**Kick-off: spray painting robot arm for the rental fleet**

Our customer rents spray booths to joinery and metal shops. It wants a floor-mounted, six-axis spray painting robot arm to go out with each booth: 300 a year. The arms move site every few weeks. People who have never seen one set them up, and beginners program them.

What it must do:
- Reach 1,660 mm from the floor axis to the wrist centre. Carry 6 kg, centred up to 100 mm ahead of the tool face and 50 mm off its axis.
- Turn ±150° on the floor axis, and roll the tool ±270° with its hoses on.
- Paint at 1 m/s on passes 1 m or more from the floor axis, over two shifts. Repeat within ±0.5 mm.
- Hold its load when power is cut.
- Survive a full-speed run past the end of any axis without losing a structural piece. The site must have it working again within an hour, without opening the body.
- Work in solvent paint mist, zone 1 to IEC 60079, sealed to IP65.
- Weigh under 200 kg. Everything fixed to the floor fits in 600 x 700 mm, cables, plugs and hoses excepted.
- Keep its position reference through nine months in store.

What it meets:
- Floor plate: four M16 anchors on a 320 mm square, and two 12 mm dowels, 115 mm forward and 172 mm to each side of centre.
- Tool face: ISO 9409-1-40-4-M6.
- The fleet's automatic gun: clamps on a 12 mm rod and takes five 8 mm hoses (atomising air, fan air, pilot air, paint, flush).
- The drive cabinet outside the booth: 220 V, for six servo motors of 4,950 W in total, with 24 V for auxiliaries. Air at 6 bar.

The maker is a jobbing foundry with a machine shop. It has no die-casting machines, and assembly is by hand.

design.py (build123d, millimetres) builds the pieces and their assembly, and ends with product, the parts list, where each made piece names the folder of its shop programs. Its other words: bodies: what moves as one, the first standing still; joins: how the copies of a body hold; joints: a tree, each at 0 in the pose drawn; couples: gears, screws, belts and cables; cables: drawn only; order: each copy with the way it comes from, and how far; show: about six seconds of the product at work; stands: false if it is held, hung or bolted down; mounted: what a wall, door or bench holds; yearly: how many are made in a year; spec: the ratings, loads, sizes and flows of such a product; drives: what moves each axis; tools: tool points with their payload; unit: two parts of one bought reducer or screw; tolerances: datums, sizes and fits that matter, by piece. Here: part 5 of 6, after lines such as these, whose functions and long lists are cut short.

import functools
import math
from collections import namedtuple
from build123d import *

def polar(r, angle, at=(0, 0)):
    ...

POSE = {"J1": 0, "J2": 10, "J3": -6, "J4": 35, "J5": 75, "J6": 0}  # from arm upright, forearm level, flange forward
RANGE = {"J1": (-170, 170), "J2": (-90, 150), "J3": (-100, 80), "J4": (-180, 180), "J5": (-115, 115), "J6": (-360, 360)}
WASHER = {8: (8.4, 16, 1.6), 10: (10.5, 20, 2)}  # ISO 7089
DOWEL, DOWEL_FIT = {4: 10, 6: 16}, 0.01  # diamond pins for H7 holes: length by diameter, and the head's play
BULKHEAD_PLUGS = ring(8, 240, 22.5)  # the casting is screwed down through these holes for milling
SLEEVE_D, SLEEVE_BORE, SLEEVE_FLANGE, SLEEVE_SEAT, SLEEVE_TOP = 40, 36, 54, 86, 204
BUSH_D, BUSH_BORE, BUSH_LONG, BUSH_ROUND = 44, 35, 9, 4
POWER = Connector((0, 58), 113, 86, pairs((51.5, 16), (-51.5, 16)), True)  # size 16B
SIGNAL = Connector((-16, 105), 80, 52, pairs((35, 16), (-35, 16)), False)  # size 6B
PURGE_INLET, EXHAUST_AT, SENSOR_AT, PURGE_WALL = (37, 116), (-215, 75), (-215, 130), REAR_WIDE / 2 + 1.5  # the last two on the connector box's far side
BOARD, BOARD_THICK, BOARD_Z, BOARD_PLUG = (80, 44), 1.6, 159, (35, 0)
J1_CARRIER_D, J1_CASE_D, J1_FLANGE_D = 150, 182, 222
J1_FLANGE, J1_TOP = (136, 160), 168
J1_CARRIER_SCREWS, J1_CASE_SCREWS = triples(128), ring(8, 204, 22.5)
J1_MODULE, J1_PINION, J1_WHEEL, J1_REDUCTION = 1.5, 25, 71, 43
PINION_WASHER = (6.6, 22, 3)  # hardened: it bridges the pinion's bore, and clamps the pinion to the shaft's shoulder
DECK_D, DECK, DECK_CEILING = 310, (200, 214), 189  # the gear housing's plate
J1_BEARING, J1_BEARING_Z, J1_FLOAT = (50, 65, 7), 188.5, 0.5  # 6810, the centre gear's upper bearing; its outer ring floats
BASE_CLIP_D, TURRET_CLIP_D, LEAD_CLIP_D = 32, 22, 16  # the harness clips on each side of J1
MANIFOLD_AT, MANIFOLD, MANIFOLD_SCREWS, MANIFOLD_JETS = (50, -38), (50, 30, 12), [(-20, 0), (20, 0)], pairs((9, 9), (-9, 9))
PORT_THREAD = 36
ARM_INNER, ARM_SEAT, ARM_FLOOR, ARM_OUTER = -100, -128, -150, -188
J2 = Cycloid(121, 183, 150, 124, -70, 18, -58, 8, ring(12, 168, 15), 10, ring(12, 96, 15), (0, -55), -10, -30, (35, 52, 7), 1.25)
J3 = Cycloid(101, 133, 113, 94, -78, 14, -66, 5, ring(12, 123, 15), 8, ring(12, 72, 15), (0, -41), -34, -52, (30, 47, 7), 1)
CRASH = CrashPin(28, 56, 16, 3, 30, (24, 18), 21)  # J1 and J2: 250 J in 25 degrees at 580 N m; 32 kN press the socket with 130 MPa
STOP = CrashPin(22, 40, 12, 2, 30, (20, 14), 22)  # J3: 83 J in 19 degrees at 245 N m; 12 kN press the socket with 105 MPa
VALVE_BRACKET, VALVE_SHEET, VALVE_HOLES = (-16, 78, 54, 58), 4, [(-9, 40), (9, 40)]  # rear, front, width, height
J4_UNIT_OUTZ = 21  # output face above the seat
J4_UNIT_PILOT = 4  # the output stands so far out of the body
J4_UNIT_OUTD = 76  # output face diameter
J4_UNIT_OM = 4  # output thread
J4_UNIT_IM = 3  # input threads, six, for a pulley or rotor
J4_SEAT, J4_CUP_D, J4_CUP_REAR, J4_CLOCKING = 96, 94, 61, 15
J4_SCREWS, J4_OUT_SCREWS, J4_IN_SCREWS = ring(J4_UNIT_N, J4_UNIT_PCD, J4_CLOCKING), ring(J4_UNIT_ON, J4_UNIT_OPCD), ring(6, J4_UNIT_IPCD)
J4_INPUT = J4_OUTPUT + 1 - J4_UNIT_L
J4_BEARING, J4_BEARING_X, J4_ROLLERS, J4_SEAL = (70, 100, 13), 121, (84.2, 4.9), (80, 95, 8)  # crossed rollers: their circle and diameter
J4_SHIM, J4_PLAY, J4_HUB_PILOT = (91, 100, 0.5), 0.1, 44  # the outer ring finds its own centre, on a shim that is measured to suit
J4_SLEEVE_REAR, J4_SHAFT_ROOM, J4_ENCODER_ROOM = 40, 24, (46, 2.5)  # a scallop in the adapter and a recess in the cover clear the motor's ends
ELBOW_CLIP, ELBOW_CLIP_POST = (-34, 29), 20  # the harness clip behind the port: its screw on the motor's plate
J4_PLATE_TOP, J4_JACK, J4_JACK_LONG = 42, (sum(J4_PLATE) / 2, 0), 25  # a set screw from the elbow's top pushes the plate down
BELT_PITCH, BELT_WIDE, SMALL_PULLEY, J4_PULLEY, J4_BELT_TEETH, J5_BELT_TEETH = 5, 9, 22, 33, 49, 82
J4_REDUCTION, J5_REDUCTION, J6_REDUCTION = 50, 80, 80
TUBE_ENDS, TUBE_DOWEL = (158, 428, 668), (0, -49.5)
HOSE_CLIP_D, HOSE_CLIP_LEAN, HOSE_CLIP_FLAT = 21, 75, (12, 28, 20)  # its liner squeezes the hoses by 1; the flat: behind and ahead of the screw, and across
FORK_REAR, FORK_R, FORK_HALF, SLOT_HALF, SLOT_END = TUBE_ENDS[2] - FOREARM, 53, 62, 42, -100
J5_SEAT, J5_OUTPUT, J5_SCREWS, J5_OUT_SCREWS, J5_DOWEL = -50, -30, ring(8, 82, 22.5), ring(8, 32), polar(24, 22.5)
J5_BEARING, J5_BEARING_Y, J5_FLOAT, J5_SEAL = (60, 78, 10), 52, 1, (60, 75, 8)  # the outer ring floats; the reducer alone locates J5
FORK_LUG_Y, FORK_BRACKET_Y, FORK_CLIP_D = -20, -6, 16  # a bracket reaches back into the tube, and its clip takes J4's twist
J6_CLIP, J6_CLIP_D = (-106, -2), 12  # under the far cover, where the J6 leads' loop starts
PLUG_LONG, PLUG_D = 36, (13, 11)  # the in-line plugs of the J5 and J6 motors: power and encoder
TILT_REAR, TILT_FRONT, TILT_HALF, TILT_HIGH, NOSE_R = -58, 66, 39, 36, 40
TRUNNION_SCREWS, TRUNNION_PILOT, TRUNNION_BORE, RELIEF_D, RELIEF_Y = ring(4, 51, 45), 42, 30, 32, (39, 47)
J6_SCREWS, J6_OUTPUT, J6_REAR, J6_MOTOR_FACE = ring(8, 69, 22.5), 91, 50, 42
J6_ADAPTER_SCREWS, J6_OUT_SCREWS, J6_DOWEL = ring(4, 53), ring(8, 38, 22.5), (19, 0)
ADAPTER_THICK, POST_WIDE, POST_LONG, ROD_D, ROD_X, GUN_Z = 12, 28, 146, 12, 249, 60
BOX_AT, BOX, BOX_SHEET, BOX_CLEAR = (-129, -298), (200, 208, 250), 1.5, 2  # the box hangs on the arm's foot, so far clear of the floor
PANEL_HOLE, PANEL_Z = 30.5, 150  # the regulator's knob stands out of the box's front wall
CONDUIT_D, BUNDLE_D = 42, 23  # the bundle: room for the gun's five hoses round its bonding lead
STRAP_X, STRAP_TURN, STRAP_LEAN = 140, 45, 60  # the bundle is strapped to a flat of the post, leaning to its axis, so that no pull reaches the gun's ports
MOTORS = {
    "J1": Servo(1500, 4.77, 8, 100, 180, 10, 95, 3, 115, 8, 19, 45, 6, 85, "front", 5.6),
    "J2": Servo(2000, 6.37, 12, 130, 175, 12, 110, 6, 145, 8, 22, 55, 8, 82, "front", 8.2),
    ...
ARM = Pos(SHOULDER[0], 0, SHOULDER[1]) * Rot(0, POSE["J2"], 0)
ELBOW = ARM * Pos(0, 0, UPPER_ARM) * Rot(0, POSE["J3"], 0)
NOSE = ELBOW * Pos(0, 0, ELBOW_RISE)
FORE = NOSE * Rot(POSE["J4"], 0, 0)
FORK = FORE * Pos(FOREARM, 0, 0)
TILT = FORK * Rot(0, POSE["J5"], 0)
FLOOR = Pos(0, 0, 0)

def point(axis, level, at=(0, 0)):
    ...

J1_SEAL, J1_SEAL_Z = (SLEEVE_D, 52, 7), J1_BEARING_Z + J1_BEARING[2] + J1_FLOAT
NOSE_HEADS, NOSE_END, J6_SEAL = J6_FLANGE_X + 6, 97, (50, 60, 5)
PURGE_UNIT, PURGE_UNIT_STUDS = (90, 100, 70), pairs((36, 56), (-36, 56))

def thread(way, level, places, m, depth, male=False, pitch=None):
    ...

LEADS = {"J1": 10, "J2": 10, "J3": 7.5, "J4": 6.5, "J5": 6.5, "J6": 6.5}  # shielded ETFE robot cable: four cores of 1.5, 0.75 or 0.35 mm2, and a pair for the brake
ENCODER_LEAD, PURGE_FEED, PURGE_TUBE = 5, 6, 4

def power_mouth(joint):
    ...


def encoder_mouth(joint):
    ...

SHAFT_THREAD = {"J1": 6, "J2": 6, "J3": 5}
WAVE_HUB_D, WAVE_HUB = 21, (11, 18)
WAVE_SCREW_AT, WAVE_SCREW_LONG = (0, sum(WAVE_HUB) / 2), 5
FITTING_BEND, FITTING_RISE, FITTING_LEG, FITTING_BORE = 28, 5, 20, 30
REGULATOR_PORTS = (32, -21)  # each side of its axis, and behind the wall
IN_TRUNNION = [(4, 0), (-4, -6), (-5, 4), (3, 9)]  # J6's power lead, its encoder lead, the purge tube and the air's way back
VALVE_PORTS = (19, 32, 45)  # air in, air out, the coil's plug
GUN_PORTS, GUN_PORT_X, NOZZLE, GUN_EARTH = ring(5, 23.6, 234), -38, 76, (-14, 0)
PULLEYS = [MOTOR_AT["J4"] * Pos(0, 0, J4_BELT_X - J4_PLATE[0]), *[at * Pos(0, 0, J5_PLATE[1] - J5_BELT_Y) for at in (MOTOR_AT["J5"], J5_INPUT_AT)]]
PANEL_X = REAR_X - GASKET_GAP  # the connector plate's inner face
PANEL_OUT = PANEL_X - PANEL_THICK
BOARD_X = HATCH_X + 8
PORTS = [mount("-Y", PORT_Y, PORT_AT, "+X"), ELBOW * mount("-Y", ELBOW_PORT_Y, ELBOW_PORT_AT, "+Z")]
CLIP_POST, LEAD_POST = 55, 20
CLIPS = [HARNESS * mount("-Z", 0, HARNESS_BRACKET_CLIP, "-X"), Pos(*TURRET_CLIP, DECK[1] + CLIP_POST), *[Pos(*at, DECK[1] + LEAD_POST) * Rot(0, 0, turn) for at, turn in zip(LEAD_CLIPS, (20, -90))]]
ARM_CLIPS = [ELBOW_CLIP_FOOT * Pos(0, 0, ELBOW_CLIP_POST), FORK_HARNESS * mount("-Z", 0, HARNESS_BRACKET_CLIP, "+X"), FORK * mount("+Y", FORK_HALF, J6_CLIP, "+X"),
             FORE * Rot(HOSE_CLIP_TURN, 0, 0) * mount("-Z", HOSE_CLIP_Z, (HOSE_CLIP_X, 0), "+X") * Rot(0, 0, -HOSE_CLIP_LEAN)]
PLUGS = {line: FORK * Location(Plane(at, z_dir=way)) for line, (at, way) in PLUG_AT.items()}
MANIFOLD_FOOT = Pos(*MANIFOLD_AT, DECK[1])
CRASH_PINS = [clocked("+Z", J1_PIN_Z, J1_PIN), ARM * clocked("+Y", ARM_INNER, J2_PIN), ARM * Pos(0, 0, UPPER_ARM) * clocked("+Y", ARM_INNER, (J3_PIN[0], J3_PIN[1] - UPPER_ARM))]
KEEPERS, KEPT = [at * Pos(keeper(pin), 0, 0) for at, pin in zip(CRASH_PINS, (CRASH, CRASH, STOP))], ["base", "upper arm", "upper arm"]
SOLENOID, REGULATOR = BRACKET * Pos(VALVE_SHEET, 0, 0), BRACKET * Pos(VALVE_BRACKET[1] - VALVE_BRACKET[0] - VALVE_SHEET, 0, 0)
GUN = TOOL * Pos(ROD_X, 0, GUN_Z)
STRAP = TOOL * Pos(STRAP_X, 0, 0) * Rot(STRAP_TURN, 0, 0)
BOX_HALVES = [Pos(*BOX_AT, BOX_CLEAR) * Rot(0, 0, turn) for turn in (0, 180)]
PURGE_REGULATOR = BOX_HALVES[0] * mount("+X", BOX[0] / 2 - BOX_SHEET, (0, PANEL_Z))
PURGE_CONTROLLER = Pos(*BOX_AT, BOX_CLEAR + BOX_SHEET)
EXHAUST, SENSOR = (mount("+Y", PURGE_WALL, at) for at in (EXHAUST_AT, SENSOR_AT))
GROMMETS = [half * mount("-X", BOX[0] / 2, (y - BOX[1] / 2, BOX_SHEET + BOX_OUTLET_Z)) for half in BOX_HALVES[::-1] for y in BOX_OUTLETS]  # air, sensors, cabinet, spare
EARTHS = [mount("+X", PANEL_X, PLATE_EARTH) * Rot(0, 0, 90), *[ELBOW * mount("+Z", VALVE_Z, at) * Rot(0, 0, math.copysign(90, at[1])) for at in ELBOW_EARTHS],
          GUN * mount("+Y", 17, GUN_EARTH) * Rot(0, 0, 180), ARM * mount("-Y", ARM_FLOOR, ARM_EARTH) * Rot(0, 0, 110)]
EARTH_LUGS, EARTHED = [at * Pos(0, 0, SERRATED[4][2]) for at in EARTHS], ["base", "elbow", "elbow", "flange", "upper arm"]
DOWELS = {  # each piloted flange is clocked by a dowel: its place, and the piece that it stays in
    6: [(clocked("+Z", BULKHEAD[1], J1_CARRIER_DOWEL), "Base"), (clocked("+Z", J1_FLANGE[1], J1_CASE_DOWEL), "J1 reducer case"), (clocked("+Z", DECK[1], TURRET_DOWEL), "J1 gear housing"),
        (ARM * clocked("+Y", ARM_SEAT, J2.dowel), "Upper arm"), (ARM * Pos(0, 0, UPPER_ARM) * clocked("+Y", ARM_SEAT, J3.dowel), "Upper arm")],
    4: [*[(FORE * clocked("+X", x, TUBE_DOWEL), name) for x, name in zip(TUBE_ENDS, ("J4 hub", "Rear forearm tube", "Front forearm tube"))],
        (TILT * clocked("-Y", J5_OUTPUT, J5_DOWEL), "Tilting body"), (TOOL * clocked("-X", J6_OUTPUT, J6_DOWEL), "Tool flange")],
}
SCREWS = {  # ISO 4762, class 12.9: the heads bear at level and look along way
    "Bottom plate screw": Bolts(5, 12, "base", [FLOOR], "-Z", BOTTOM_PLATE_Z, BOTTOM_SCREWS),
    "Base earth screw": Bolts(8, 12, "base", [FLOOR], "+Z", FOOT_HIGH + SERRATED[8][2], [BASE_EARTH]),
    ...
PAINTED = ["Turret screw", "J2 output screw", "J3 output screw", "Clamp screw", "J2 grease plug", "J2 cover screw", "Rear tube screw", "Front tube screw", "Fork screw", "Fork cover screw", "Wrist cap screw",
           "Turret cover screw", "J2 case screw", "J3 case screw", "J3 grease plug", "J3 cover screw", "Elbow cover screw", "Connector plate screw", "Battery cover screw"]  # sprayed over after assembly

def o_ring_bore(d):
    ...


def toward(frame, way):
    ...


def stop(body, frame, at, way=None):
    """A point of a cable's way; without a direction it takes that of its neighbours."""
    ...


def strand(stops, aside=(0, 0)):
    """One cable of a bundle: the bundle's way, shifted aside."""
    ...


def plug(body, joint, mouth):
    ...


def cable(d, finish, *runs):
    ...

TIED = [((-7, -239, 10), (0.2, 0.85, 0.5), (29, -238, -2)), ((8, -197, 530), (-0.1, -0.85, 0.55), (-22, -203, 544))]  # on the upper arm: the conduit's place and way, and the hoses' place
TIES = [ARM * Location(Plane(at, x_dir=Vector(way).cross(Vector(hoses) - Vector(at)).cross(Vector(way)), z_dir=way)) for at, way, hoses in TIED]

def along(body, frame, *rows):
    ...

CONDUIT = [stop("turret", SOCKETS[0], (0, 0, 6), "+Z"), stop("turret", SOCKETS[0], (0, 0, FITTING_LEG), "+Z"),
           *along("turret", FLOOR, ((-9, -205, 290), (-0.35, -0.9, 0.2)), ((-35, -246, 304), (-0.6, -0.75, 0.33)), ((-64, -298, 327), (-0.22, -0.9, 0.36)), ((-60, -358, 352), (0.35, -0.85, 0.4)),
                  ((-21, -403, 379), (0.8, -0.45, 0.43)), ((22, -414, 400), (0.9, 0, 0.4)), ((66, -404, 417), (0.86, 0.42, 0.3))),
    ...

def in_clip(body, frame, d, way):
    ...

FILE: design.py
def gauge(line):
    """A line is a joint and 0 for power and brake, 1 for the encoder or 2 for purge air; J1's air is the manifold's feed."""
    joint, k = line
    return (LEADS[joint], ENCODER_LEAD, PURGE_FEED if joint == "J1" else PURGE_TUBE)[k]


def laid(lines, d, start=0):
    """Lines side by side round the inside of a circle."""
    widths = [gauge(line) for line in lines]
    return {line: polar((d - widths[k]) / 2, start + 360 * (sum(widths[:k]) + widths[k] / 2) / sum(widths)) for k, line in enumerate(lines)}


def jet(k):
    return stop("turret", MANIFOLD_FOOT, (*MANIFOLD_JETS[k], MANIFOLD[2] + 6), "+Z")


def through_plug(line):
    return [stop("forearm", PLUGS[line], (0, 0, side * PLUG_LONG / 2), "+Z") for side in (-1, 1)]


J6_LOOP_X, J6_LOOP_Y, J6_LOOP_R = (-74, -45), (67.5, 75.5), (22.5, 16.5, 12)  # its two centres, its two layers and each line's radius
IN_J6_CLIP = [(0, -2.5), (1.5, 3), (-3, 2.5)]


def half_turn(x, levels, r, start):
    """On the fork's far face, rising from one level to the other."""
    (low, high), rise = levels, (levels[1] - levels[0]) / math.pi / r
    turns = [(polar(1, start + 180 * t), low + (high - low) * t) for t in (0, 0.25, 0.5, 0.75, 1)]
    return [stop("forearm", FORK, (x + r * u, y, r * v), (-v, rise, u)) for (u, v), y in turns]


def to_wrist(k, z):
    """Past the J5 motor to the plugs and the clamp under the far cover; then one free turn, 330 long, takes J5's twist before the trunnion."""
    (x, end), (rear, front), (low, high), r, (dy, dz) = IN_TRUNNION[k], J6_LOOP_X, J6_LOOP_Y, J6_LOOP_R[k], IN_J6_CLIP[k]
    plugged = through_plug(("J6", k)) if k < 2 else along("forearm", FORK, ((-166, 66, 4), (1, 0.2, 0)), ((-128, 66, -1), (1, 0, -0.5)))
    return [*along("forearm", FORK, ((-230, 17, z - 8), (1, 0.15, 0.15)), ((-191, 44, z), (0.25, 1, 0))), *plugged,
            stop("forearm", FORK, (J6_CLIP[0], FORK_HALF + J6_CLIP_D / 2 + 2 + dy, J6_CLIP[1] - J6_CLIP_D / 2 - 9 + dz), "+X"),
            *half_turn(front, (low, low), r, -90), *half_turn(rear, (low + 1, high), r, 90), stop("forearm", FORK, (-25, high, 2 - r / 2), (1, 0, 0.35)),
            stop("wrist", TILT, (x, RELIEF_Y[1], end), "-Y"), stop("wrist", TILT, (x, RELIEF_Y[0] + 2, end), "-Y")]


THROUGH_BASE = [in_clip("base", CLIPS[0], BASE_CLIP_D, "+Y"), stop("base", FLOOR, (-159, 3, 53), (0.9, -0.4, -0.4)),  # the loop under the bulkhead lets the connector plate come out by 100
                stop("base", FLOOR, (-60, -109, 42), (1, 0.1, 0)), stop("base", FLOOR, (0, -52, 34), "+Y"), stop("base", FLOOR, (0, 0, SLEEVE_SEAT), "+Z"), stop("turret", FLOOR, (0, 0, DECK[1] - BUSH_ROUND), "+Z")]
TO_ELBOW = [in_clip("turret", CLIPS[1], TURRET_CLIP_D, "-Y"), stop("turret", PORTS[0], (0, 0, -16), "+Z"), stop("turret", PORTS[0], (0, 0, FITTING_RISE - 3), "+Z"), *CONDUIT,
            stop("elbow", PORTS[1], (0, 0, FITTING_RISE - 3), "-Z"), stop("elbow", PORTS[1], (0, 0, -20), "-Z"), in_clip("elbow", ARM_CLIPS[0], TURRET_CLIP_D, "+Y")]
# Between the elbow's clamp and the fork's, 900 of the wrist's lines lie free for J4's twist; their loop in the elbow's cap lets the wrist stand 100 off the tube
TO_FORK = [*along("elbow", NOSE, ((2, 14, 24), (-0.1, 1, 0.2)), ((-28, 42, 26), "-X"), ((-58, 41, 20), (-1, -0.1, -0.25)), ((-79, 30, 14), (-0.65, -0.8, -0.25)), ((-86, 11, 9), (0, -1, -0.2)),
                  ((-77, -9, 5), (0.7, -0.7, -0.15)), ((-52, -16, 2), (1, 0.1, -0.05)), ((J4_SLEEVE_REAR - 5, 0, 0), "+X")),
           stop("forearm", FORE, (TUBE_ENDS[0] + 6, 0, 0), "+X"), in_clip("forearm", ARM_CLIPS[1], FORK_CLIP_D, "+Y")]
STARTS = {("J1", 2): stop("base", FLOOR, (PANEL_OUT + 14, *PURGE_INLET), "+X"), ("J2", 2): jet(0), ("J3", 2): jet(1), ("J6", 2): jet(3)}  # the third jet blows into the turret
ENDS = {  # the last of each line's way
    ("J1", 0): [stop("turret", FLOOR, (-43, 65, 255), (-1, 0, 0.6))], ("J1", 1): [stop("turret", FLOOR, (-62, 78, 262), (-1, 0.35, 0.5))],
    ("J1", 2): [stop("turret", FLOOR, (30, -22, 256), (1, -0.8, 0)), stop("turret", MANIFOLD_FOOT, (0, 0, MANIFOLD[2] + 6), "-Z")],
    ("J2", 0): [stop("turret", FLOOR, (122, 8, 310), (1, 0.1, 1.1))], ("J2", 1): [stop("turret", FLOOR, (108, 20, 318), (1, 0.3, 1.1)), stop("turret", FLOOR, (145, 62, 351), "+Y")],
    ("J2", 2): [stop("turret", FLOOR, (92, 12, 318), (1, 0.8, 1.1)), stop("turret", FLOOR, (132, 62, 351), "+Y"), stop("turret", FLOOR, (132, 145, 354), "+Y")],
    ("J3", 0): [stop("elbow", ELBOW, (-4, 8, 134), (0, 1, -0.3)), stop("elbow", ELBOW, (-4, 41, 96), "-Z"), stop("elbow", ELBOW, (-6, 44, 70), "-Z")],
    ("J3", 1): [stop("elbow", ELBOW, (-12, 8, 136), (0, 1, -0.3)), stop("elbow", ELBOW, (-12, 38, 96), "-Z"), stop("elbow", ELBOW, (-10, 35, 66), (0.3, -0.05, -1)), stop("elbow", ELBOW, (-1, 59, 42), "+Y")],
    ("J3", 2): [stop("elbow", ELBOW, (-18, 8, 138), (0, 1, -0.3)), stop("elbow", ELBOW, (-19, 38, 96), "-Z"), stop("elbow", ELBOW, (-18, 38, 66), (0, 0.1, -1)), stop("elbow", ELBOW, (-18, 62, 42), "+Y"), stop("elbow", ELBOW, (-18, 125, 42), "+Y")],
    ("J4", 0): along("elbow", NOSE, ((9, -18, 1), (-0.3, 0.8, -0.55)), ((-5, -6, -13), (-0.85, 0.2, -0.55))), ("J4", 1): [stop("elbow", NOSE, (-12, -9, -4), (-1, 0.5, -0.3))],
    ("J5", 0): [*through_plug(("J5", 0)), stop("forearm", FORK, (-193, 0, -6), (1, -0.65, 0.1))], ("J5", 1): through_plug(("J5", 1)),
    ("J6", 0): to_wrist(0, -12), ("J6", 1): [*to_wrist(1, -5), stop("wrist", TILT, (-23, 22, -6), "-X")],
    ("J6", 2): [*to_wrist(2, 1), stop("wrist", TILT, (-21, 25, 5), "-X"), stop("wrist", TILT, (TILT_REAR + 6, 22, 5), "-X")],
}
MOTOR_BODY = {"J1": "turret", "J2": "turret", "J3": "elbow", "J4": "elbow", "J5": "forearm", "J6": "wrist"}
IN_SLEEVE = {("J2", 0): (0, 0), **laid([("J1", 0), ("J1", 1), *[(joint, k) for joint in ("J3", "J4", "J5", "J6") for k in (0, 1)], ("J1", 2), ("J2", 1)], BASE_CLIP_D, 110)}
IN_CONDUIT = {("J3", 0): (0, 0), **laid([("J3", 2), ("J3", 1), *[(joint, k) for joint in ("J4", "J5", "J6") for k in (0, 1)], ("J6", 2)], TURRET_CLIP_D, 60)}
IN_FOREARM = laid([("J5", 0), ("J5", 1), ("J6", 0), ("J6", 1), ("J6", 2)], 16, 0)


def harness_line(joint, k):
    line, runs = (joint, k), []
    if line in STARTS:
        runs.append(strand([STARTS[line]]))
    else:
        runs.append(strand([stop("base", FLOOR, (PANEL_OUT + 14, *(POWER, SIGNAL)[k].at), "+X")], IN_SLEEVE[line]))
    runs += [strand(way, bundle[line]) for way, bundle in ((THROUGH_BASE, IN_SLEEVE), (TO_ELBOW, IN_CONDUIT), (TO_FORK, IN_FOREARM)) if line in bundle]
    if joint in ("J1", "J2") and k < 2:
        runs.append(strand([in_clip("turret", CLIPS[2 + (joint == "J2")], LEAD_CLIP_D, "+Y")], laid([(joint, 0), (joint, 1)], LEAD_CLIP_D, 130)[line]))
    runs.append(strand([*ENDS[line], *[plug(MOTOR_BODY[joint], joint, mouth) for mouth in (power_mouth, encoder_mouth)[k:k + 1]]]))
    return cable(gauge(line), ("orange rubber", "green rubber", "grey plastic")[k], *runs)


# The loop for J5 and J6: 900 free between the hose clamp and the post's strap, which aim it out from the fork's far side; enough for a full turn of J6 each way at any tilt
WRIST_LOOP = [in_clip("forearm", ARM_CLIPS[3], HOSE_CLIP_D, "+Y"),
              *along("forearm", NOSE, ((654, 177, 27), (0.1, 1, 0.15)), ((672, 272, 40), (0.3, 0.95, 0.1)), ((784, 377, 46), (1, 0.05, 0))),
              *along("wrist", NOSE, ((890, 277, -1), (-0.15, -0.8, -0.6)), ((860, 215, -53), (-0.4, -0.7, -0.55))), stop("flange", NOSE, (875, 121, -80), (0.7, -0.7, 0.1)),
              stop("flange", STRAP, (0, (POST_WIDE + BUNDLE_D) / 2, 0), point("Y", 0, polar(1, STRAP_LEAN)))]
ON_FLOOR = [stop("base", FLOOR, (*at, 12), way) for at, way in (((20, -520), "+X"), ((190, -450), "+Y"), ((90, -380), "-X"), ((5, -290), "+Y"))]  # a loose bight, which pays out as J1 turns
HOSES_UP = [*ON_FLOOR, stop("base", FLOOR, (55, -222, 32), (1, 0.2, 0.8)), stop("base", FLOOR, (109, -222, 114)), stop("turret", FLOOR, (139, -236, 210)), stop("turret", FLOOR, (140, -242, 304)),
            stop("upper arm", ARM, (6, -244, -45)), stop("upper arm", ARM, TIED[0][2]), stop("upper arm", ARM, (51, -222, 57), (0, 0.3, 1)), stop("upper arm", ARM, (27, -184, 98), (-0.2, 1, 0.7)),
            stop("upper arm", ARM, (30, -122, 230), "+Z"), stop("upper arm", ARM, (-30, -122, 400), "+Z"), stop("upper arm", ARM, (-23, -156, 486), (0.05, -0.7, 1)), stop("upper arm", ARM, TIED[1][2])]
# The bight ahead of the elbow and the loose turn round the forearm take J3 and J4
HOSES_OUT = [stop("upper arm", ARM, (-6, -246, 586)), stop("elbow", NOSE, (80, -256, -124)), stop("elbow", NOSE, (211, -210, -85)), stop("elbow", NOSE, (340, -150, -27)), stop("elbow", NOSE, (389, -105, -35)),
             stop("elbow", NOSE, (357, -70, -74)), stop("elbow", NOSE, (318, -15, -95)), stop("forearm", NOSE, (372, 58, -46)), stop("forearm", NOSE, (468, 66, 18)), stop("forearm", NOSE, (551, 15, 57)),
             stop("forearm", NOSE, (604, -42, 40)), stop("forearm", NOSE, (624, -56, -29)), *WRIST_LOOP]


BLUE, CLEAR, EARTH_WIRE = "#1440d8 plastic", "#d8dce0 plastic", "#9ac020 plastic"
ATOMISING, FAN, PILOT, PAINT, FLUSH = range(5)  # the gun's ports
IN_HOSES = {ATOMISING: polar(7, 306), FAN: polar(7, 18), FLUSH: polar(7, 234), PILOT: polar(7, 90), PAINT: polar(7, 162)}


def to_gun(k, start=0):
    return strand([*HOSES_UP, *HOSES_OUT], IN_HOSES[k])[start:] + strand([stop("flange", GUN, (GUN_PORT_X, *GUN_PORTS[k]), "+X")])


def cable_tie(frame):
    """Holds the hoses to the conduit; a nylon tie, drawn as a cord"""
    loop = [*[(polar(CONDUIT_D / 2 + 1, angle), angle) for angle in (180, 235, 285)], *[(polar(12.5, angle, (35, 0)), angle) for angle in (285, 0, 75)], *[(polar(CONDUIT_D / 2 + 1, angle), angle) for angle in (75, 125, 180)]]
    return cable(2, "white plastic", strand([stop("upper arm", frame, (*at, 0), (*polar(1, angle + 90), 0)) for at, angle in loop]))


def hose_tie(k):
    """Binds the hoses to each other."""
    body, at, way = strand(HOSES_OUT)[k]
    return cable(2, "white plastic", strand([stop(body, Location(Plane(tuple(at), z_dir=tuple(way))), (*polar(12, angle), 0), (*polar(1, angle + 90), 0)) for angle in range(0, 361, 90)]))


def post_strap():
    """Pulled tight round the post and the bundle, which crosses it aslant; a nylon tie 4.8 wide, for 220 N, drawn as a cord"""
    high = BUNDLE_D / 2 + 1
    wide = high / math.cos(math.radians(STRAP_LEAN))
    over = [(((POST_WIDE + BUNDLE_D) / 2 + high * u, wide * v), (-high * v, wide * u)) for u, v in (polar(1, angle) for angle in range(-100, 101, 40))]
    behind = [(polar(POST_WIDE / 2 + 2.2, angle), polar(1, angle + 90)) for angle in range(110, 251, 35)]
    return cable(2, "white plastic", strand([stop("flange", STRAP, (0, *at), (0, *way)) for at, way in over + behind + over[:1]]))


def earth_end(k, way):
    return stop(EARTHED[k], EARTH_LUGS[k], (11, 0, 2.2), way)


def out_of_box(k):
    """From the purge controller through a grommet."""
    return [stop("base", GROMMETS[k], (0, 0, z), "-Z") for z in ((BOX[0] - PURGE_UNIT[0]) / 2 - 10, -6)]


def valve_port(k, way):
    return stop("elbow", SOLENOID, (9, -27, VALVE_PORTS[k]), way)


# Supply, from the controller's cabinet through the two connectors; its breaker and fuses, the stop button and the booth door cut the drives and the brakes' 24 V there.
#   220 V three-phase from six servo drivers: J1 8.2 A (21 peak), J2 11.3 A (28), each on two 16 A contacts a phase; J3 4.1 A (12), J4 2.4 A (4), J5 1.5 A (3.2), J6 1.1 A (2.7).
#   One shielded cable each, whose earth core bonds the motor and its link. The base has earth screws of its own; bonding leads run from the elbow to the upper arm and to the gun's body.
#   24 V, 3.2 A from the cabinet's brake relays: two cores in each motor's cable. 24 V, 0.2 A from an output: the solenoid valve, by its own cable.
#   5 V, 0.1 A each and RS-485 from the drivers: six encoder cables, which also report the thermal protectors. 3.6 V backup from the battery board joins them at the encoder connector.
#   24 V, 0.5 A from the cabinet: the purge controller, by its own cable, which brings its two enable contacts back in series with the stop button.
#   8 V, 8 mA from the purge controller's two intrinsically safe inputs: the exhaust valve's flow switch and the pressure switch, by the blue leads.
#   The contacts close after 3 minutes at 80 l/min or more, 11 times the arm's 21 l, and open below 0.5 mbar: then drives, brakes and encoder supply are cut.
#   All motor and encoder cables are robot cable, rated for 360 degrees of twist a metre. The J5 and J6 leads part from the harness at keyed plugs.
# Air and paint, from the booth's valve cabinet: atomising air, fan air and flushing solvent go straight to the gun, paint goes through the regulator.
#   Pilot air passes the solenoid valve, which opens the gun's needle; without current the valve vents and the needle's spring shuts it.
#   Purge air, 4 bar: lid fitting, regulator, controller, purge fitting, manifold; four jets of 25 l/min blow into the turret, and by tubes into the J2 cover, the J3 cover and the tilting body.
#   It comes back at 0.03 bar through trunnion, forearm, J4 sleeve, conduit and J1 sleeve to the base and its exhaust valve. After the purge the controller only makes up for leaks.
JOINS_BUNDLE = len(HOSES_UP) + 3
CABLES = [
    *[harness_line(*line) for line in ENDS],
    cable(CONDUIT_D, "black plastic", strand(CONDUIT)),  # corrugated polyurethane conduit for a moving bend radius of 100, drawn smooth
    *[cable_tie(frame) for frame in TIES],
    *[hose_tie(k) for k in (3, 9, 11, 13, 15, 16)],
    post_strap(),
    *[cable(8, BLUE, to_gun(k)) for k in (ATOMISING, FAN, FLUSH)],
    cable(8, BLUE, strand(HOSES_UP, IN_HOSES[PILOT]), strand([stop("upper arm", ARM, (28, -244, 600)), stop("elbow", NOSE, (60, -234, -4)), stop("elbow", NOSE, (34, -110, 88)), valve_port(0, "+Y")])),
    cable(8, BLUE, strand([valve_port(1, "-Y"), stop("elbow", NOSE, (44, -76, 100)), stop("elbow", NOSE, (140, -108, 30)), stop("elbow", NOSE, (250, -140, -40))]), to_gun(PILOT, JOINS_BUNDLE)),
    cable(8, CLEAR, strand(HOSES_UP, IN_HOSES[PAINT]), strand([stop("upper arm", ARM, (30, -262, 552), (1, 0, 0.2)), stop("elbow", NOSE, (112, -215, -140)), stop("elbow", NOSE, (112, -150, -70)), stop("elbow", NOSE, (100, -96, 60)),
                                                               stop("elbow", REGULATOR, (-30, -36, 38), "+Y")])),
    cable(8, CLEAR, strand([stop("elbow", REGULATOR, (-30, 36, 38), "+Y"), stop("elbow", NOSE, (82, 68, 106), "+X"), stop("elbow", NOSE, (150, -20, 76)), stop("elbow", NOSE, (200, -62, 30)), stop("elbow", NOSE, (262, -125, -36))]),
          to_gun(PAINT, JOINS_BUNDLE)),
    cable(6, "dark grey rubber", strand(ON_FLOOR, (14, 6)), strand([stop("base", FLOOR, (66, -234, 20), (1, 0.2, 0.6)), stop("base", FLOOR, (128, -228, 94)), stop("turret", FLOOR, (196, -226, 165)), stop("turret", FLOOR, (228, -228, 262)), stop("upper arm", ARM, (74, -226, -40))]),
          strand(HOSES_UP[len(ON_FLOOR) + 6:], (0, 0)), strand([stop("upper arm", ARM, (0, -250, 610)), stop("elbow", NOSE, (40, -244, 10)), stop("elbow", NOSE, (22, -116, 106)), valve_port(2, "+Y")])),
    cable(8, "grey plastic", strand([*along("base", BOX_HALVES[0], ((0, 0, BOX[2] - 8), "-Z"), ((-5, 45, 190), (-0.4, 1, -0.3)), ((-50, 70, 175), (-1, -0.2, -0.2)), ((-80, 0, 165), "-Y"), ((-20, -80, 155), (1, -0.2, -0.1)), ((45, -80, 151), (1, 0.2, 0))),
                                     stop("base", PURGE_REGULATOR, (8 - REGULATOR_PORTS[0], 0, REGULATOR_PORTS[1]), "+X")])),  # its loop lets the lid be laid beside the box

    cable(8, "grey plastic", strand([stop("base", PURGE_REGULATOR, (REGULATOR_PORTS[0] - 8, 0, REGULATOR_PORTS[1]), "+X"), *along("base", BOX_HALVES[0], ((42, 70, PANEL_Z), "-X"), ((2, 28, 140), (-0.1, -1, -0.5))),
                                     stop("base", PURGE_CONTROLLER, (0, 0, PURGE_UNIT[2] + 12), "-Z")])),
    cable(8, "grey plastic", strand([*out_of_box(0), stop("base", FLOOR, (-305, -200, 6), "+Y"), stop("base", FLOOR, (-305, 50, 6), "+Y"), stop("base", FLOOR, (-335, 100, 70), (-0.2, -0.2, 1)),  # under the cabinet's plugs
                                     stop("base", FLOOR, (PANEL_OUT - 22, *PURGE_INLET), "+X"), stop("base", FLOOR, (PANEL_OUT - 10, *PURGE_INLET), "+X")])),
    *[cable(4, "#50a0e8 plastic", strand([*out_of_box(1), stop("base", FLOOR, (-285, -220, 6), "+Y"), stop("base", FLOOR, (-285, 50, 6), "+Y")], (side, 0)), strand([stop("base", switch, (-24, 0, 30), "+X")]))
      for side, switch in ((2, EXHAUST), (-2, SENSOR))],
    cable(8, "dark grey rubber", strand([*out_of_box(2), stop("base", FLOOR, (22, -380, 30), (0.2, -1, -0.5)), stop("base", FLOOR, (0, -520, 4), "-Y")])),
    cable(4, "red rubber", strand([stop("base", FLOOR, (BOARD_X + 9, BOARD_PLUG[0], BOARD_Z + BOARD_PLUG[1]), "+X"), stop("base", FLOOR, (BOARD_X + 60, 38, BOARD_Z - 26), (0.5, 0, -1)), stop("base", FLOOR, (BOARD_X + 70, 0, BOARD_Z - 48), "-Y"),
                                   stop("base", FLOOR, (PANEL_OUT + 14, SIGNAL.at[0] - 20, SIGNAL.at[1] + 10), "-X")])),
    cable(2.5, EARTH_WIRE, strand([earth_end(0, "+X"), stop("base", FLOOR, (PANEL_X + 12, 19, 131), "+X"), stop("base", FLOOR, (PANEL_X + 46, -36, 100), (0, -0.3, -1)),
                                   stop("base", FLOOR, (PANEL_OUT + 14, -32, POWER.at[1]), "-X")])),
    cable(2.5, EARTH_WIRE, strand([earth_end(1, "+X"), stop("elbow", NOSE, (10, 56, 80), "+X"), stop("elbow", NOSE, (82, 68, 99), "+X"), stop("elbow", NOSE, (150, -20, 69)), stop("elbow", NOSE, (196, -62, 24)), stop("elbow", NOSE, (258, -125, -42))]),
          strand([*HOSES_UP, *HOSES_OUT][JOINS_BUNDLE:]), strand([earth_end(3, "-X")])),
    cable(2.5, EARTH_WIRE, strand([earth_end(2, "+X"), stop("elbow", NOSE, (12, -116, 96)), stop("elbow", NOSE, (26, -240, 16)), stop("upper arm", ARM, (-10, -236, 630)), stop("upper arm", ARM, (-25, -172, 580), "+Y"), earth_end(4, "-X")])),
]

# ================================================================ Product

ORANGE, STEEL = "#f4501c paint", "bright steel"
# The foundry ages the A356 castings to T6
MADE = {  # name: body, material, finish
    "Base": ("base", "ductile iron", ORANGE), "Bottom plate": ("base", "mild steel S235", ORANGE), "Connector plate": ("base", "mild steel S235", ORANGE),
    "Bottom gasket": ("base", "rubber FKM", "black rubber"), "Connector gasket": ("base", "rubber FKM", "black rubber"), "Battery board": ("base", "FR4", "green plastic"), "J1 cable sleeve": ("base", "steel C45", STEEL),
    "Battery cover": ("base", "mild steel S235", ORANGE), "Battery gasket": ("base", "rubber FKM", "black rubber"), "Harness bracket": (["base", "forearm"], "mild steel S235", "zinc steel"),
    "J1 cable bush": ("turret", "acetal (POM)", "white plastic"), "Crash pin": (["base", "upper arm"], "alloy steel 42CrMo4", "blackened steel"),
    "Box floor": ("base", "stainless steel 304", "stainless steel"), "Box wall": ("base", "stainless steel 304", "stainless steel"), "Box lid": ("base", "stainless steel 304", "stainless steel"),
    "Box bracket": ("base", "stainless steel 304", "stainless steel"),
    "J1 gear housing": ("turret", "ductile iron", ORANGE), "Turret": ("turret", "ductile iron", ORANGE), "Turret cover": ("turret", "aluminium A356", ORANGE),
    "Turret gasket": ("turret", "rubber FKM", "black rubber"), "J2 motor cover": ("turret", "aluminium A356", ORANGE), "J2 cover gasket": ("turret", "rubber FKM", "black rubber"),
    "J1 pinion": ("J1 rotor", "case-hardening steel 16MnCr5", STEEL), "J2 input gear": ("J2 rotor", "case-hardening steel 16MnCr5", STEEL), "J3 input gear": ("J3 rotor", "case-hardening steel 16MnCr5", STEEL),
    "Stop pin": ("upper arm", "alloy steel 42CrMo4", "blackened steel"), "Upper arm": ("upper arm", "aluminium A356", ORANGE), "Conduit clamp": ("upper arm", "mild steel S235", ORANGE),
    "Conduit liner": ("upper arm", "PA12", "#f4501c plastic"), "J4 bearing cap": ("elbow", "aluminium 6061-T6", ORANGE), "J4 output ring": ("forearm", "steel C45", STEEL),
    "Elbow housing": ("elbow", "aluminium A356", ORANGE), "J3 motor cover": ("elbow", "aluminium A356", ORANGE), "J3 cover gasket": ("elbow", "rubber FKM", "black rubber"),
    "Elbow cover": ("elbow", "aluminium A356", ORANGE), "Elbow gasket": ("elbow", "rubber FKM", "black rubber"), "Valve bracket": ("elbow", "stainless steel 304", "stainless steel"),
    "J4 motor adapter": ("elbow", "aluminium 6061-T6", ORANGE), "J4 tension plate": ("elbow", "mild steel S235", "zinc steel"), "J4 collar": ("elbow", "aluminium 6061-T6", ORANGE),
    "J4 hub": ("forearm", "aluminium 6061-T6", ORANGE), "J4 cable sleeve": ("forearm", "acetal (POM)", "white plastic"),
    "Rear forearm tube": ("forearm", "aluminium 6061-T6", ORANGE), "Front forearm tube": ("forearm", "aluminium 6061-T6", ORANGE), "Wrist fork": ("forearm", "aluminium A356", ORANGE),
    "Fork cover": ("forearm", "aluminium A356", ORANGE), "Fork gasket": ("forearm", "rubber FKM", "black rubber"), "J5 tension plate": ("forearm", "mild steel S235", "zinc steel"),
    "Tilting body": ("wrist", "aluminium A356", ORANGE), "J5 trunnion": ("wrist", "aluminium 6061-T6", "aluminium"), "Wrist cap": ("wrist", "aluminium 6061-T6", ORANGE),
    "Wrist cap gasket": ("wrist", "rubber FKM", "black rubber"), "J6 motor adapter": ("wrist", "aluminium 6061-T6", "aluminium"), "Nose cap": ("wrist", "aluminium 6061-T6", ORANGE),
    "Tool flange": ("flange", "steel C45", "blackened steel"), "Gun adapter": ("flange", "aluminium 6061-T6", "aluminium"), "Gun post": ("flange", "aluminium 6061-T6", "aluminium"),
    "Gun rod": ("flange", "stainless steel 303", "stainless steel"),
}
BOUGHT = {}  # name: body, entry


def buy(name, body, sold_as, material=None, finish=None, grams=None, **more):
    BOUGHT[name] = body, {"bought": sold_as, **{key: value for key, value in dict(material=material, finish=finish, grams=grams).items() if value}, **more}


for joint, motor in MOTORS.items():
    servo = f"AC servo motor {motor.frame} frame, 220 V {motor.watts} W, {motor.torque} N m, 3000 rpm (5000 top), keyed shaft {motor.shaft} x {motor.shaft_long}, with thermal protector, 24 V brake {motor.brake} N m and 17-bit absolute encoder"
    servo += {"J1": ", with shaft oil seal", "J5": ", on 0.1 m leads", "J6": ", with shaft oil seal, on 0.4 m torsion-proof leads"}.get(joint, "")
    body, grams = MOTOR_BODY[joint], 1000 * motor.kg
    buy(f"{joint} motor stator", body, servo, "aluminium", "black paint", round(0.56 * grams))
    buy(f"{joint} motor rotor", f"{joint} rotor", servo, "steel", STEEL, round(0.22 * grams), threads=thread("+Z", motor.shaft_long, [(0, 0)], SHAFT_THREAD[joint], 18) if joint in SHAFT_THREAD else [])
    buy(f"{joint} brake", body, servo, "steel", "dark grey paint", round(0.18 * grams))
    buy(f"{joint} encoder", body, servo, "plastic", "red plastic", round(0.04 * grams))
unit = f"cycloidal reducer, hollow, size 50C, {J1_REDUCTION} to 1, 490 N m, with angular contact main bearings, and centre gear with a journal for its upper bearing"
buy("J1 reducer carrier", "base", unit, "alloy steel", STEEL, 8200)
buy("J1 reducer case", "turret", unit, "alloy steel", "grey steel", 5400, threads=thread("+Z", J1_FLANGE[1], J1_CASE_SCREWS, 8, 20))
buy("J1 reducer centre gear", "J1 centre gear", unit, "alloy steel", STEEL, 1000)
for joint, row, body, size, torque, grams in (("J2", J2, "turret", "60N", 600, 8900), ("J3", J3, "elbow", "25N", 245, 3800)):
    unit = f"cycloidal reducer, two-stage, size {size}, {row.ratio} to 1, {torque} N m, with angular contact main bearings"
    buy(f"{joint} reducer case", body, unit, "alloy steel", ORANGE, round(0.38 * grams))
    buy(f"{joint} reducer carrier", "upper arm", unit, "alloy steel", STEEL, round(0.6 * grams), threads=thread("-Y", ARM_SEAT, row.out_screws, row.out_m, 22))
    buy(f"{joint} output washer", "upper arm", "hardened washer {} x {} x {}, 300 HV, ISO 7089".format(*WASHER[row.out_m]), "steel", ORANGE)
    buy(f"{joint} reducer input", f"{joint} rotor", unit, "alloy steel", STEEL)
unit = f"strain wave reducer, hollow unit 25, {J4_REDUCTION} to 1, 39 N m, bore 29, output pilot {J4_UNIT_OUTD} x {J4_UNIT_PILOT}"
buy("J4 reducer housing", "elbow", unit, "alloy steel", "grey steel", 1428)
buy("J4 reducer output", "forearm", unit, "bearing steel", STEEL, 420, threads=thread("+Z", J4_UNIT_OUTZ, J4_OUT_SCREWS, J4_UNIT_OM, 6))
buy("J4 reducer input", "J4 input", unit, "alloy steel", STEEL, 200, threads=thread("-Z", J4_INPUT - J4_SEAT, J4_IN_SCREWS, J4_UNIT_IM, 4.5))
unit = f"strain wave reducer, unit 20 of full tooth width, with input shaft and crossed roller bearing, {J5_REDUCTION} to 1, 34 N m"
buy("J5 reducer housing", "forearm", unit, "alloy steel", "grey steel", 640)
buy("J5 reducer output", "wrist", unit, "bearing steel", STEEL, 380, threads=thread("+Y", J5_OUTPUT, J5_OUT_SCREWS, 4, 10))
buy("J5 reducer input", "J5 input", unit, "alloy steel", STEEL, 60)
unit = f"strain wave reducer, compact unit 17 with crossed roller bearing, {J6_REDUCTION} to 1, 22 N m"
buy("J6 reducer housing", "wrist", unit, "alloy steel", "grey steel", 380, threads=thread("-X", J6_REAR, J6_ADAPTER_SCREWS, 3, 7))
buy("J6 reducer output", "flange", unit, "bearing steel", STEEL, 220, threads=thread("+X", J6_OUTPUT, J6_OUT_SCREWS, 3, 9))
buy("J6 wave generator", "J6 rotor", unit, "alloy steel", STEEL, 80, threads=thread("+X", WAVE_HUB_D / 2, [WAVE_SCREW_AT], 3, WAVE_SCREW_LONG + 0.1))
buy("J6 set screw, thread lock", "J6 rotor", f"ISO4026 M3x{WAVE_SCREW_LONG}")
BALLS, ROLLERS = "thin section ball bearing {} x {} x {}, sealed", "crossed roller bearing {} x {} x {}, split outer ring, 27.7 kN"
for joint, unit, fixed, turning, grams in (("J1", BALLS.format(*J1_BEARING), "turret", "J1 centre gear", 52), ("J4", ROLLERS.format(*J4_BEARING), "elbow", "forearm", 350), ("J5", BALLS.format(*J5_BEARING), "forearm", "wrist", 105)):
    buy(f"{joint} bearing outer ring", fixed, unit, "bearing steel", "ground steel", round(0.6 * grams))
    buy(f"{joint} bearing inner ring", turning, unit, "bearing steel", "ground steel", round(0.4 * grams))
buy("J4 shim", "elbow", "laminated shim ring {} x {} x {}, peeled to size".format(*J4_SHIM), "stainless steel", "stainless steel", 5)
buy("J1 V-ring", "turret", "V-ring V-300L, fkm, for shafts of 290 to 310", "rubber FKM", "black rubber", 45)
buy("Breather drain", "base", "breather drain M12 x 1.5, IP66, with sintered filter", "brass", "nickel", 18, threads=thread("+Z", 0, [(0, 0)], 12, 10, male=True, pitch=1.5))
for joint, size, body in (("J1", J1_SEAL, "turret"), ("J2", J2.seal, "turret"), ("J3", J3.seal, "elbow"), ("J4", J4_SEAL, "elbow"), ("J5", J5_SEAL, "forearm"), ("J6", J6_SEAL, "wrist")):
    buy(f"{joint} lip seal", body, "rotary shaft seal {} x {} x {}, type A, fkm".format(*size), "rubber FKM", "black rubber", 16)
for joint, d, body in (("J1", J1_CASE_D, "turret"), ("J2", J2.case_d, "turret"), ("J3", J3.case_d, "elbow")):
    buy(f"{joint} O-ring", body, f"ORING {o_ring_bore(d)}x3")
for joint, teeth, body in (("J4", J4_BELT_TEETH, "elbow"), ("J5", J5_BELT_TEETH, "forearm")):
    buy(f"{joint} belt", body, f"timing belt HTD 5M, 5 mm pitch, {BELT_WIDE} wide, endless, {teeth * BELT_PITCH} long, {teeth} teeth", "rubber", "black rubber", round(teeth / 6), flexible=True)
SHAFTS = ["J4 rotor", "J5 rotor", "J5 input"]
for name, body, flanges in (("Pulley", SHAFTS, "two flanges"), ("J5 reducer pulley", "J5 input", "no flanges")):
    buy(name, body, f"timing pulley HTD 5M, {SMALL_PULLEY} teeth, 9 mm belt, bore 14, keyway, {flanges}", "aluminium 6061", "aluminium", 22, threads=thread("+X", 15, [(0, 0)], 4, 5.8))
buy("J4 tension screw, thread lock", "elbow", f"ISO4026 M6x{J4_JACK_LONG}")
buy("Pulley set screw, thread lock", SHAFTS, "ISO4026 M4x5")
buy("J4 reducer pulley", "J4 input", f"timing pulley HTD 5M, {J4_PULLEY} teeth, 9 mm belt, face mounted, no flanges", "aluminium 6061", "aluminium", 42)
buy("J4 standoff", "elbow", "hexagon standoff M4 x 20, male and female", "steel", "zinc steel", 6, threads=thread("+Z", 20, [(0, 0)], 4, 8) + thread("+Z", 0, [(0, 0)], 4, 6, male=True))
buy("Board standoff", "base", "hexagon standoff M3 x 8, male and female", "steel", "zinc steel", 1.4, threads=thread("+Z", 8, [(0, 0)], 3, 6) + thread("+Z", 0, [(0, 0)], 3, 4, male=True))
buy("J6 strain relief", "wrist", f"slit sealing insert {RELIEF_D} x 8 for a cable gland, four holes", "rubber", "black rubber", 6)
buy("J1 pinion washer", "J1 rotor", "hardened washer {} x {} x {}, 45 HRC".format(*PINION_WASHER), "steel", "zinc steel", 8)
for name, body, pin in (("Crash pin sleeve", KEPT[:2], CRASH), ("Stop pin sleeve", KEPT[2], STOP)):
    buy(name, body, "polyurethane bush {} x {} x {}, 90 Shore A".format(pin.neck, *pin.sleeve), "TPU", "#f4501c plastic")
buy("Keeper washer", KEPT, "large washer ISO 7094 M5", "steel", "zinc steel", 3.6)
for name, body, form in (("Conduit gland", "turret", "straight"), ("Conduit bend", "elbow", "45 degrees")):
    buy(name, body, f"swivel conduit gland, {form}, M{PORT_THREAD} x 1.5, for 42 mm corrugated conduit", "PA6", "black plastic", threads=thread("+Z", 0, [(0, 0)], PORT_THREAD, 13, male=True, pitch=1.5))
for name, d, poles in zip(("Motor plug", "Encoder plug"), PLUG_D, ("6 poles, 250 V 4 A", "8 poles, 30 V 1.5 A")):
    buy(name, "forearm", f"in-line plug and socket {d} x {PLUG_LONG}, keyed, with locking ring, {poles}", "PA6", "black plastic", 8)
for name, body, d in (("Base harness clamp", "base", BASE_CLIP_D), ("Turret harness clamp", "turret", TURRET_CLIP_D), ("Motor lead clamp", "turret", LEAD_CLIP_D),
                      ("Elbow harness clamp", "elbow", TURRET_CLIP_D), ("Fork harness clamp", "forearm", FORK_CLIP_D), ("J6 lead clamp", "forearm", J6_CLIP_D), ("Hose clamp", "forearm", HOSE_CLIP_D)):
    buy(name, body, f"cable clamp, P shape, rubber lined, for {d} mm, M5", "steel", "zinc steel")
for name, body, long, stud in (("Clamp standoff", "turret", CLIP_POST, 8), ("Lead clamp standoff", "turret", LEAD_POST, 8), ("Elbow clamp standoff", "elbow", ELBOW_CLIP_POST, 6)):
    buy(name, body, f"hexagon standoff M5 x {long}, male and female", "steel", "zinc steel", threads=thread("+Z", long, [(0, 0)], 5, 10) + thread("+Z", 0, [(0, 0)], 5, stud, male=True))
buy("Power connector", "base", "heavy-duty connector size 16B, 40 poles, male, 500 V 16 A, keyed, bulkhead housing with gaskets", "aluminium", "grey paint", 260)
buy("Encoder connector", "base", "heavy-duty connector size 6B, 24 poles, female, 250 V 10 A, keyed, bulkhead housing with gaskets", "aluminium", "grey paint", 160)
buy("Purge fitting", "base", "push-in bulkhead reducer 8 mm to 6 mm, M12 x 1", "brass", "nickel", 22, threads=thread("+Z", 0, [(0, 0)], 12, 16, male=True, pitch=1))
buy("Bulkhead fitting", "base", "push-in bulkhead fitting 8 mm, M14 x 1", "brass", "nickel", 28, threads=thread("+Z", 0, [(0, 0)], 14, 16, male=True, pitch=1))
buy("Bulkhead nut", "base", "hex lock nut M14 x 1", "brass", "nickel", 4, threads=thread("+Z", 4, [(0, 0)], 14, 4, pitch=1))
buy("Purge regulator", "base", "panel air regulator with shut-off knob, 6 bar to 4 bar, neck M30 x 1.5, 8 mm push-in ports", "aluminium", "grey paint", 170, threads=thread("+Z", 10, [(0, 0)], 30, 10, male=True, pitch=1.5))
buy("Panel nut", "base", "panel nut M30 x 1.5", "aluminium", "aluminium", 6, threads=thread("+Z", 5, [(0, 0)], 30, 5, pitch=1.5))
buy("Panel blank", "base", "blind rubber grommet 30", "rubber", "black rubber", 6)
buy("Purge controller", "base", "purge control unit Ex pxb for zone 1, 24 V, with purge valve, leak bypass, timer, two intrinsically safe inputs and two enable contacts", "aluminium", "grey paint", 1100)
buy("Controller stud", "base", "self-clinching flush-head stud M4 x 12, hardened, for stainless sheet", "stainless steel", "stainless steel", 1.2, threads=thread("+Z", 12, [(0, 0)], 4, 9, male=True))
buy("Controller nut", "base", "ISO4032 M4")
buy("Purge manifold", "turret", "push-in air manifold, 6 mm in, four 4 mm out, with 0.8 mm jets", "aluminium", "aluminium", 55)
buy("Purge exhaust valve", "base", "purge relief valve M20 x 1.5, opens at 0.03 bar, with spark arrestor and flow switch for 80 l/min", "aluminium", "aluminium", 130, threads=thread("+Z", 0, [(0, 0)], 20, 10, male=True, pitch=1.5))
buy("Purge pressure switch", "base", "low-pressure switch M10 x 1, 0.5 mbar, for an intrinsically safe circuit", "aluminium", "black paint", 80, threads=thread("+Z", 0, [(0, 0)], 10, 10, male=True, pitch=1))
buy("J1 inlet plug, thread lock", "base", "ISO4026 M12x12", finish=ORANGE)
buy("Bulkhead plug, thread lock", "base", "ISO4026 M10x10")
buy("Earth terminal", EARTHED, "bare ring terminal 2.5 mm2, M4", "copper, tinned", "tin", 1.2)
buy("Base toothed washer", "base", "serrated lock washer DIN 6798 A 8.4", "spring steel", "zinc steel", 0.8)
buy("Earth toothed washer", EARTHED, "serrated lock washer DIN 6798 A 4.3", "spring steel", "zinc steel", 0.15)
buy("Grommet", "base", "rubber grommet 8 x 13", "rubber", "black rubber", 1)
buy("Blind grommet", "base", "blind rubber grommet 13", "rubber", "black rubber", 1)
buy("Lid nut", "base", "self-clinching nut M4, hardened, for stainless sheet", "stainless steel", "stainless steel", 0.6, threads=thread("+Z", 2, [(0, 0)], 4, 2.9))
buy("Solenoid valve", "elbow", "solenoid valve 3/2, 24 V 4 W, G1/8, with an encapsulated Ex mb coil", "aluminium", "black paint", 110, threads=thread("-X", 0, VALVE_HOLES, 4, 8))
buy("Paint regulator", "elbow", "paint pressure regulator, stainless, G1/4, 6 bar", "stainless steel", "stainless steel", 480, threads=thread("+X", 0, VALVE_HOLES, 4, 8))
buy("Spray gun", "flange", "automatic air spray gun, 1.2 mm nozzle, for a 12 mm rod", "aluminium", "dark grey paint", 440, threads=thread("-Y", -17, [(0, 0)], 6, 11) + thread("+Y", 17, [GUN_EARTH], 4, 10))
buy("Hub grease plug", "upper arm", "ISO4026 M8x10", finish=ORANGE)
buy("Tool dowel", "flange", "ISO2338 6x12")
for d, dowels in DOWELS.items():
    buy(f"Dowel {d}", [{**MADE, **BOUGHT}[name][0] for _, name in dowels], f"diamond locating pin {d} x {DOWEL[d]}, hardened and ground, shank p6, head g6", "alloy steel", "ground steel")
buy("Rod set screw, thread lock", "flange", "ISO4026 M6x8")
buy("Gun set screw, thread lock", "flange", "ISO4026 M6x10")
for name, row in SCREWS.items():
    buy(name, row.body, f"ISO4762 M{row.m}x{row.long}", finish=ORANGE if name in PAINTED else "zinc steel" if name in ("Lid screw", "Box screw") else None)

COUNT = {"Bulkhead plug, thread lock": len(BULKHEAD_PLUGS), "Hub grease plug": 2, "Conduit liner": 2, "Board standoff": 4, "Box wall": 2, "Lid nut": 4, "Harness bracket": 2, "Motor plug": 2, "Encoder plug": 2, "J4 standoff": 4, "Pulley": 2, "Pulley set screw, thread lock": 3,
         "Crash pin": 2, "Crash pin sleeve": 2, "Keeper washer": len(KEEPERS), "Earth terminal": len(EARTHS), "Earth toothed washer": len(EARTHS), "Controller stud": 4, "Controller nut": 4, "Grommet": 3, "Motor lead clamp": 2, "Lead clamp standoff": 2,
         "J2 output washer": len(J2.out_screws), "J3 output washer": len(J3.out_screws), **{f"Dowel {d}": len(dowels) for d, dowels in DOWELS.items()},
         "Fork gasket": 2, "Fork cover": 2, **{name: len(row.frames) * len(row.places) for name, row in SCREWS.items()}}


def copies(*names):
    """All copies of the pieces named; a copy's own name, or a group's, stands for itself."""
    return [copy for name in names for copy in ([f"{name}-{k + 1}" for k in range(COUNT.get(name, 1))] if name in MADE or name in BOUGHT else [name])]


BODIES = {"base": []}
for name, (body, *_) in {**MADE, **BOUGHT}.items():
    for k, copy in enumerate(copies(name)):
        BODIES.setdefault(body if isinstance(body, str) else body[k], []).append(copy)


def hinge(name, on, moves, frame, way):
    travel = {"range": [end - POSE[name] for end in RANGE[name]]} if name in RANGE else {}
    return {"name": name, "type": "hinge", "on": on, "moves": moves, "at": list(frame.position), "axis": list(toward(frame, way)), **travel}


def put(names, frame=FLOOR, way=None, travel=0, **more):
    return {"put": copies(*([names] if isinstance(names, str) else names)), **({"from": list(toward(frame, way)), "travel": travel} if way else {}), **more}


def bolt(name, travel=None):
    """Drives a set of screws, each along its axis."""
    row = SCREWS[name]
    names, n = copies(name), len(row.places)
    return [put(names[k * n:(k + 1) * n], frame, row.way, travel or row.long + 15) for k, frame in enumerate(row.frames)]


def bolt_beside(name, frame):
    """The same between two flanges: each screw comes in from the side first."""
    row = SCREWS[name]
    return [put(copy, path=[list(toward(frame, row.way) * (row.long + 4)), list(toward(frame, (0, *at)) * 30)]) for copy, at in zip(copies(name), row.places)]


def group(name, *steps):
    return {"group": name, "steps": flat(steps)}


def flat(steps):
    return [step for entry in steps for step in (entry if isinstance(entry, list) else [entry])]


def servo(joint):
    return put([f"{joint} motor stator", f"{joint} motor rotor", f"{joint} brake", f"{joint} encoder"])


def pulley(k):
    return [put(copies("Pulley", "J5 reducer pulley")[k], PULLEYS[k], "+Z", 30), put(f"Pulley set screw, thread lock-{k + 1}", PULLEYS[k], "+X", 20)]


def belt_on(name, frame, slack):
    """Hooks a belt over its motor pulley's flange."""
    return put(name, path=[list(toward(frame, slack) * 12), list(toward(frame, "+Z") * 20)])


def dowel(d, k, travel=20):
    return put(f"Dowel {d}-{k + 1}", DOWELS[d][k][0], "+Z", travel)


def crash_pin(k):
    """A pin with its sleeve, and its keeper."""
    pin, sleeve = (put(copies(*names)[k], CRASH_PINS[k], "+Z", 70) for names in (("Crash pin", "Stop pin"), ("Crash pin sleeve", "Stop pin sleeve")))
    return [pin, put(f"Keeper washer-{k + 1}", CRASH_PINS[k], "+Z", 40), bolt("Keeper screw, thread lock", 40)[k], sleeve]


def arm_clip(k, name, travel):
    return [put(name, ARM_CLIPS[k], "+Z", travel), bolt("Arm clamp screw, thread lock", travel)[k]]


def earth_lug(k, travel=20):
    return [put(f"{name}-{k + 1}", EARTHS[k], "+Z", travel) for name in ("Earth toothed washer", "Earth terminal")]


def coaxial_drive(joint, frame):
    """Seal and reducer from the arm's side, the motor with its gear from the far side."""
    return [put(f"{joint} lip seal", frame, "-Y", 80), group(f"{joint} reducer", put([f"{joint} reducer case", f"{joint} reducer carrier", f"{joint} reducer input"]), put(f"{joint} O-ring", frame, "+Y", 20)),
            put(f"@{joint} reducer", frame, "-Y", 80), *bolt(f"{joint} case screw"), *bolt(f"{joint} grease plug"),
            group(f"{joint} motor", servo(joint), put(f"{joint} input gear", frame, "-Y", 50), bolt(f"{joint} gear screw, thread lock")), put(f"@{joint} motor", frame, "+Y", 190), *bolt(f"{joint} motor screw", 130)]


def motor_cover_on(joint, frame):
    return [put(f"{joint} cover gasket", frame, "+Y", 130), put(f"{joint} motor cover", frame, "+Y", 130), *bolt(f"{joint} cover screw")]


# The J1 centre gear takes its upper bearing, and the tilting body and the tool flange their dowels, on the bench press, so that no press force passes a reducer's bearings
# Each belt goes in hanging on its motor's pulley, and slides slack on to the reducer's; then the plate is pushed tight and screwed down
# The J6 wave generator comes loose; it is wider than the motor's pilot, so it goes on the shaft after the adapter, and enters the reducer with the motor
# The harness is wired to the connector plate on the bench, and drawn in from behind, up the J1 sleeve and out of the forearm, before any cover goes on; the bottom plate stays on
# The J5 and J6 motors bring their own leads; J6's go ahead of it through the trunnion. The wrist is held 100 off the tube while J5 is plugged and the fork's clamp is closed,
#   and the slack goes back into the loop in the elbow; J6 is plugged under the far cover
# The J4 shim is peeled to the measured step between collar and output ring; the cap is screwed down while the forearm's axis is turned
ORDER = flat([
    put("Base"), put("Bulkhead plug, thread lock", FLOOR, "+Z", 140), put("Base toothed washer", FLOOR, "+Z", 10), bolt("Base earth screw"), put("Bottom gasket", FLOOR, "-Z", 30), put("Bottom plate", FLOOR, "-Z", 30), bolt("Bottom plate screw"),
    crash_pin(0), put("J1 cable sleeve", FLOOR, "+Z", 140), dowel(6, 0, 140), put("J1 inlet plug, thread lock", FLOOR, "+X", 40), put(["Purge exhaust valve", "Purge pressure switch", "Breather drain"], FLOOR, "+Y", 20),
    group("J1 reducer", put(["J1 reducer case", "J1 reducer carrier"]), put("J1 O-ring", FLOOR, "+Z", 40), dowel(6, 1, 40)), put("@J1 reducer", FLOOR, "+Z", 150), bolt("J1 carrier screw", 140),
    group("J1 centre gear", put("J1 reducer centre gear"), put(["J1 bearing outer ring", "J1 bearing inner ring"], FLOOR, "+Z", 20)), put("@J1 centre gear", FLOOR, "+Z", 80),
    group("gear housing", put("J1 gear housing"), put("J1 lip seal", FLOOR, "-Z", 50), put("J1 cable bush", FLOOR, "+Z", 20), dowel(6, 2), put("Purge manifold", FLOOR, "+Z", 20), bolt("Manifold screw")),
    put("@gear housing", FLOOR, "+Z", 80), bolt("J1 case screw"), bolt("J1 grease plug"), put("J1 V-ring", FLOOR, "+Z", 40), put("Turret", FLOOR, "+Z", 60), bolt("Turret screw"),
    group("J1 motor", servo("J1"), put("J1 pinion", FLOOR, "-Z", 45), put("J1 pinion washer", FLOOR, "-Z", 10), bolt("J1 pinion screw, thread lock")), put("@J1 motor", FLOOR, "+Z", 360), bolt("J1 motor screw", 200),
    put(["Clamp standoff", "Lead clamp standoff"], FLOOR, "+Z", 320), put(["Turret harness clamp", "Motor lead clamp"], FLOOR, "+Z", 290), bolt("Turret clamp screw, thread lock", 290),
    coaxial_drive("J2", FLOOR), put("Conduit gland", FLOOR, "-Y", 40),
    group("upper arm", put("Upper arm"), crash_pin(1), crash_pin(2), dowel(6, 3, 50), dowel(6, 4, 50)), put("@upper arm", ARM, "-Y", 60), put("J2 output washer", ARM, "-Y", 60), bolt("J2 output screw", 80),
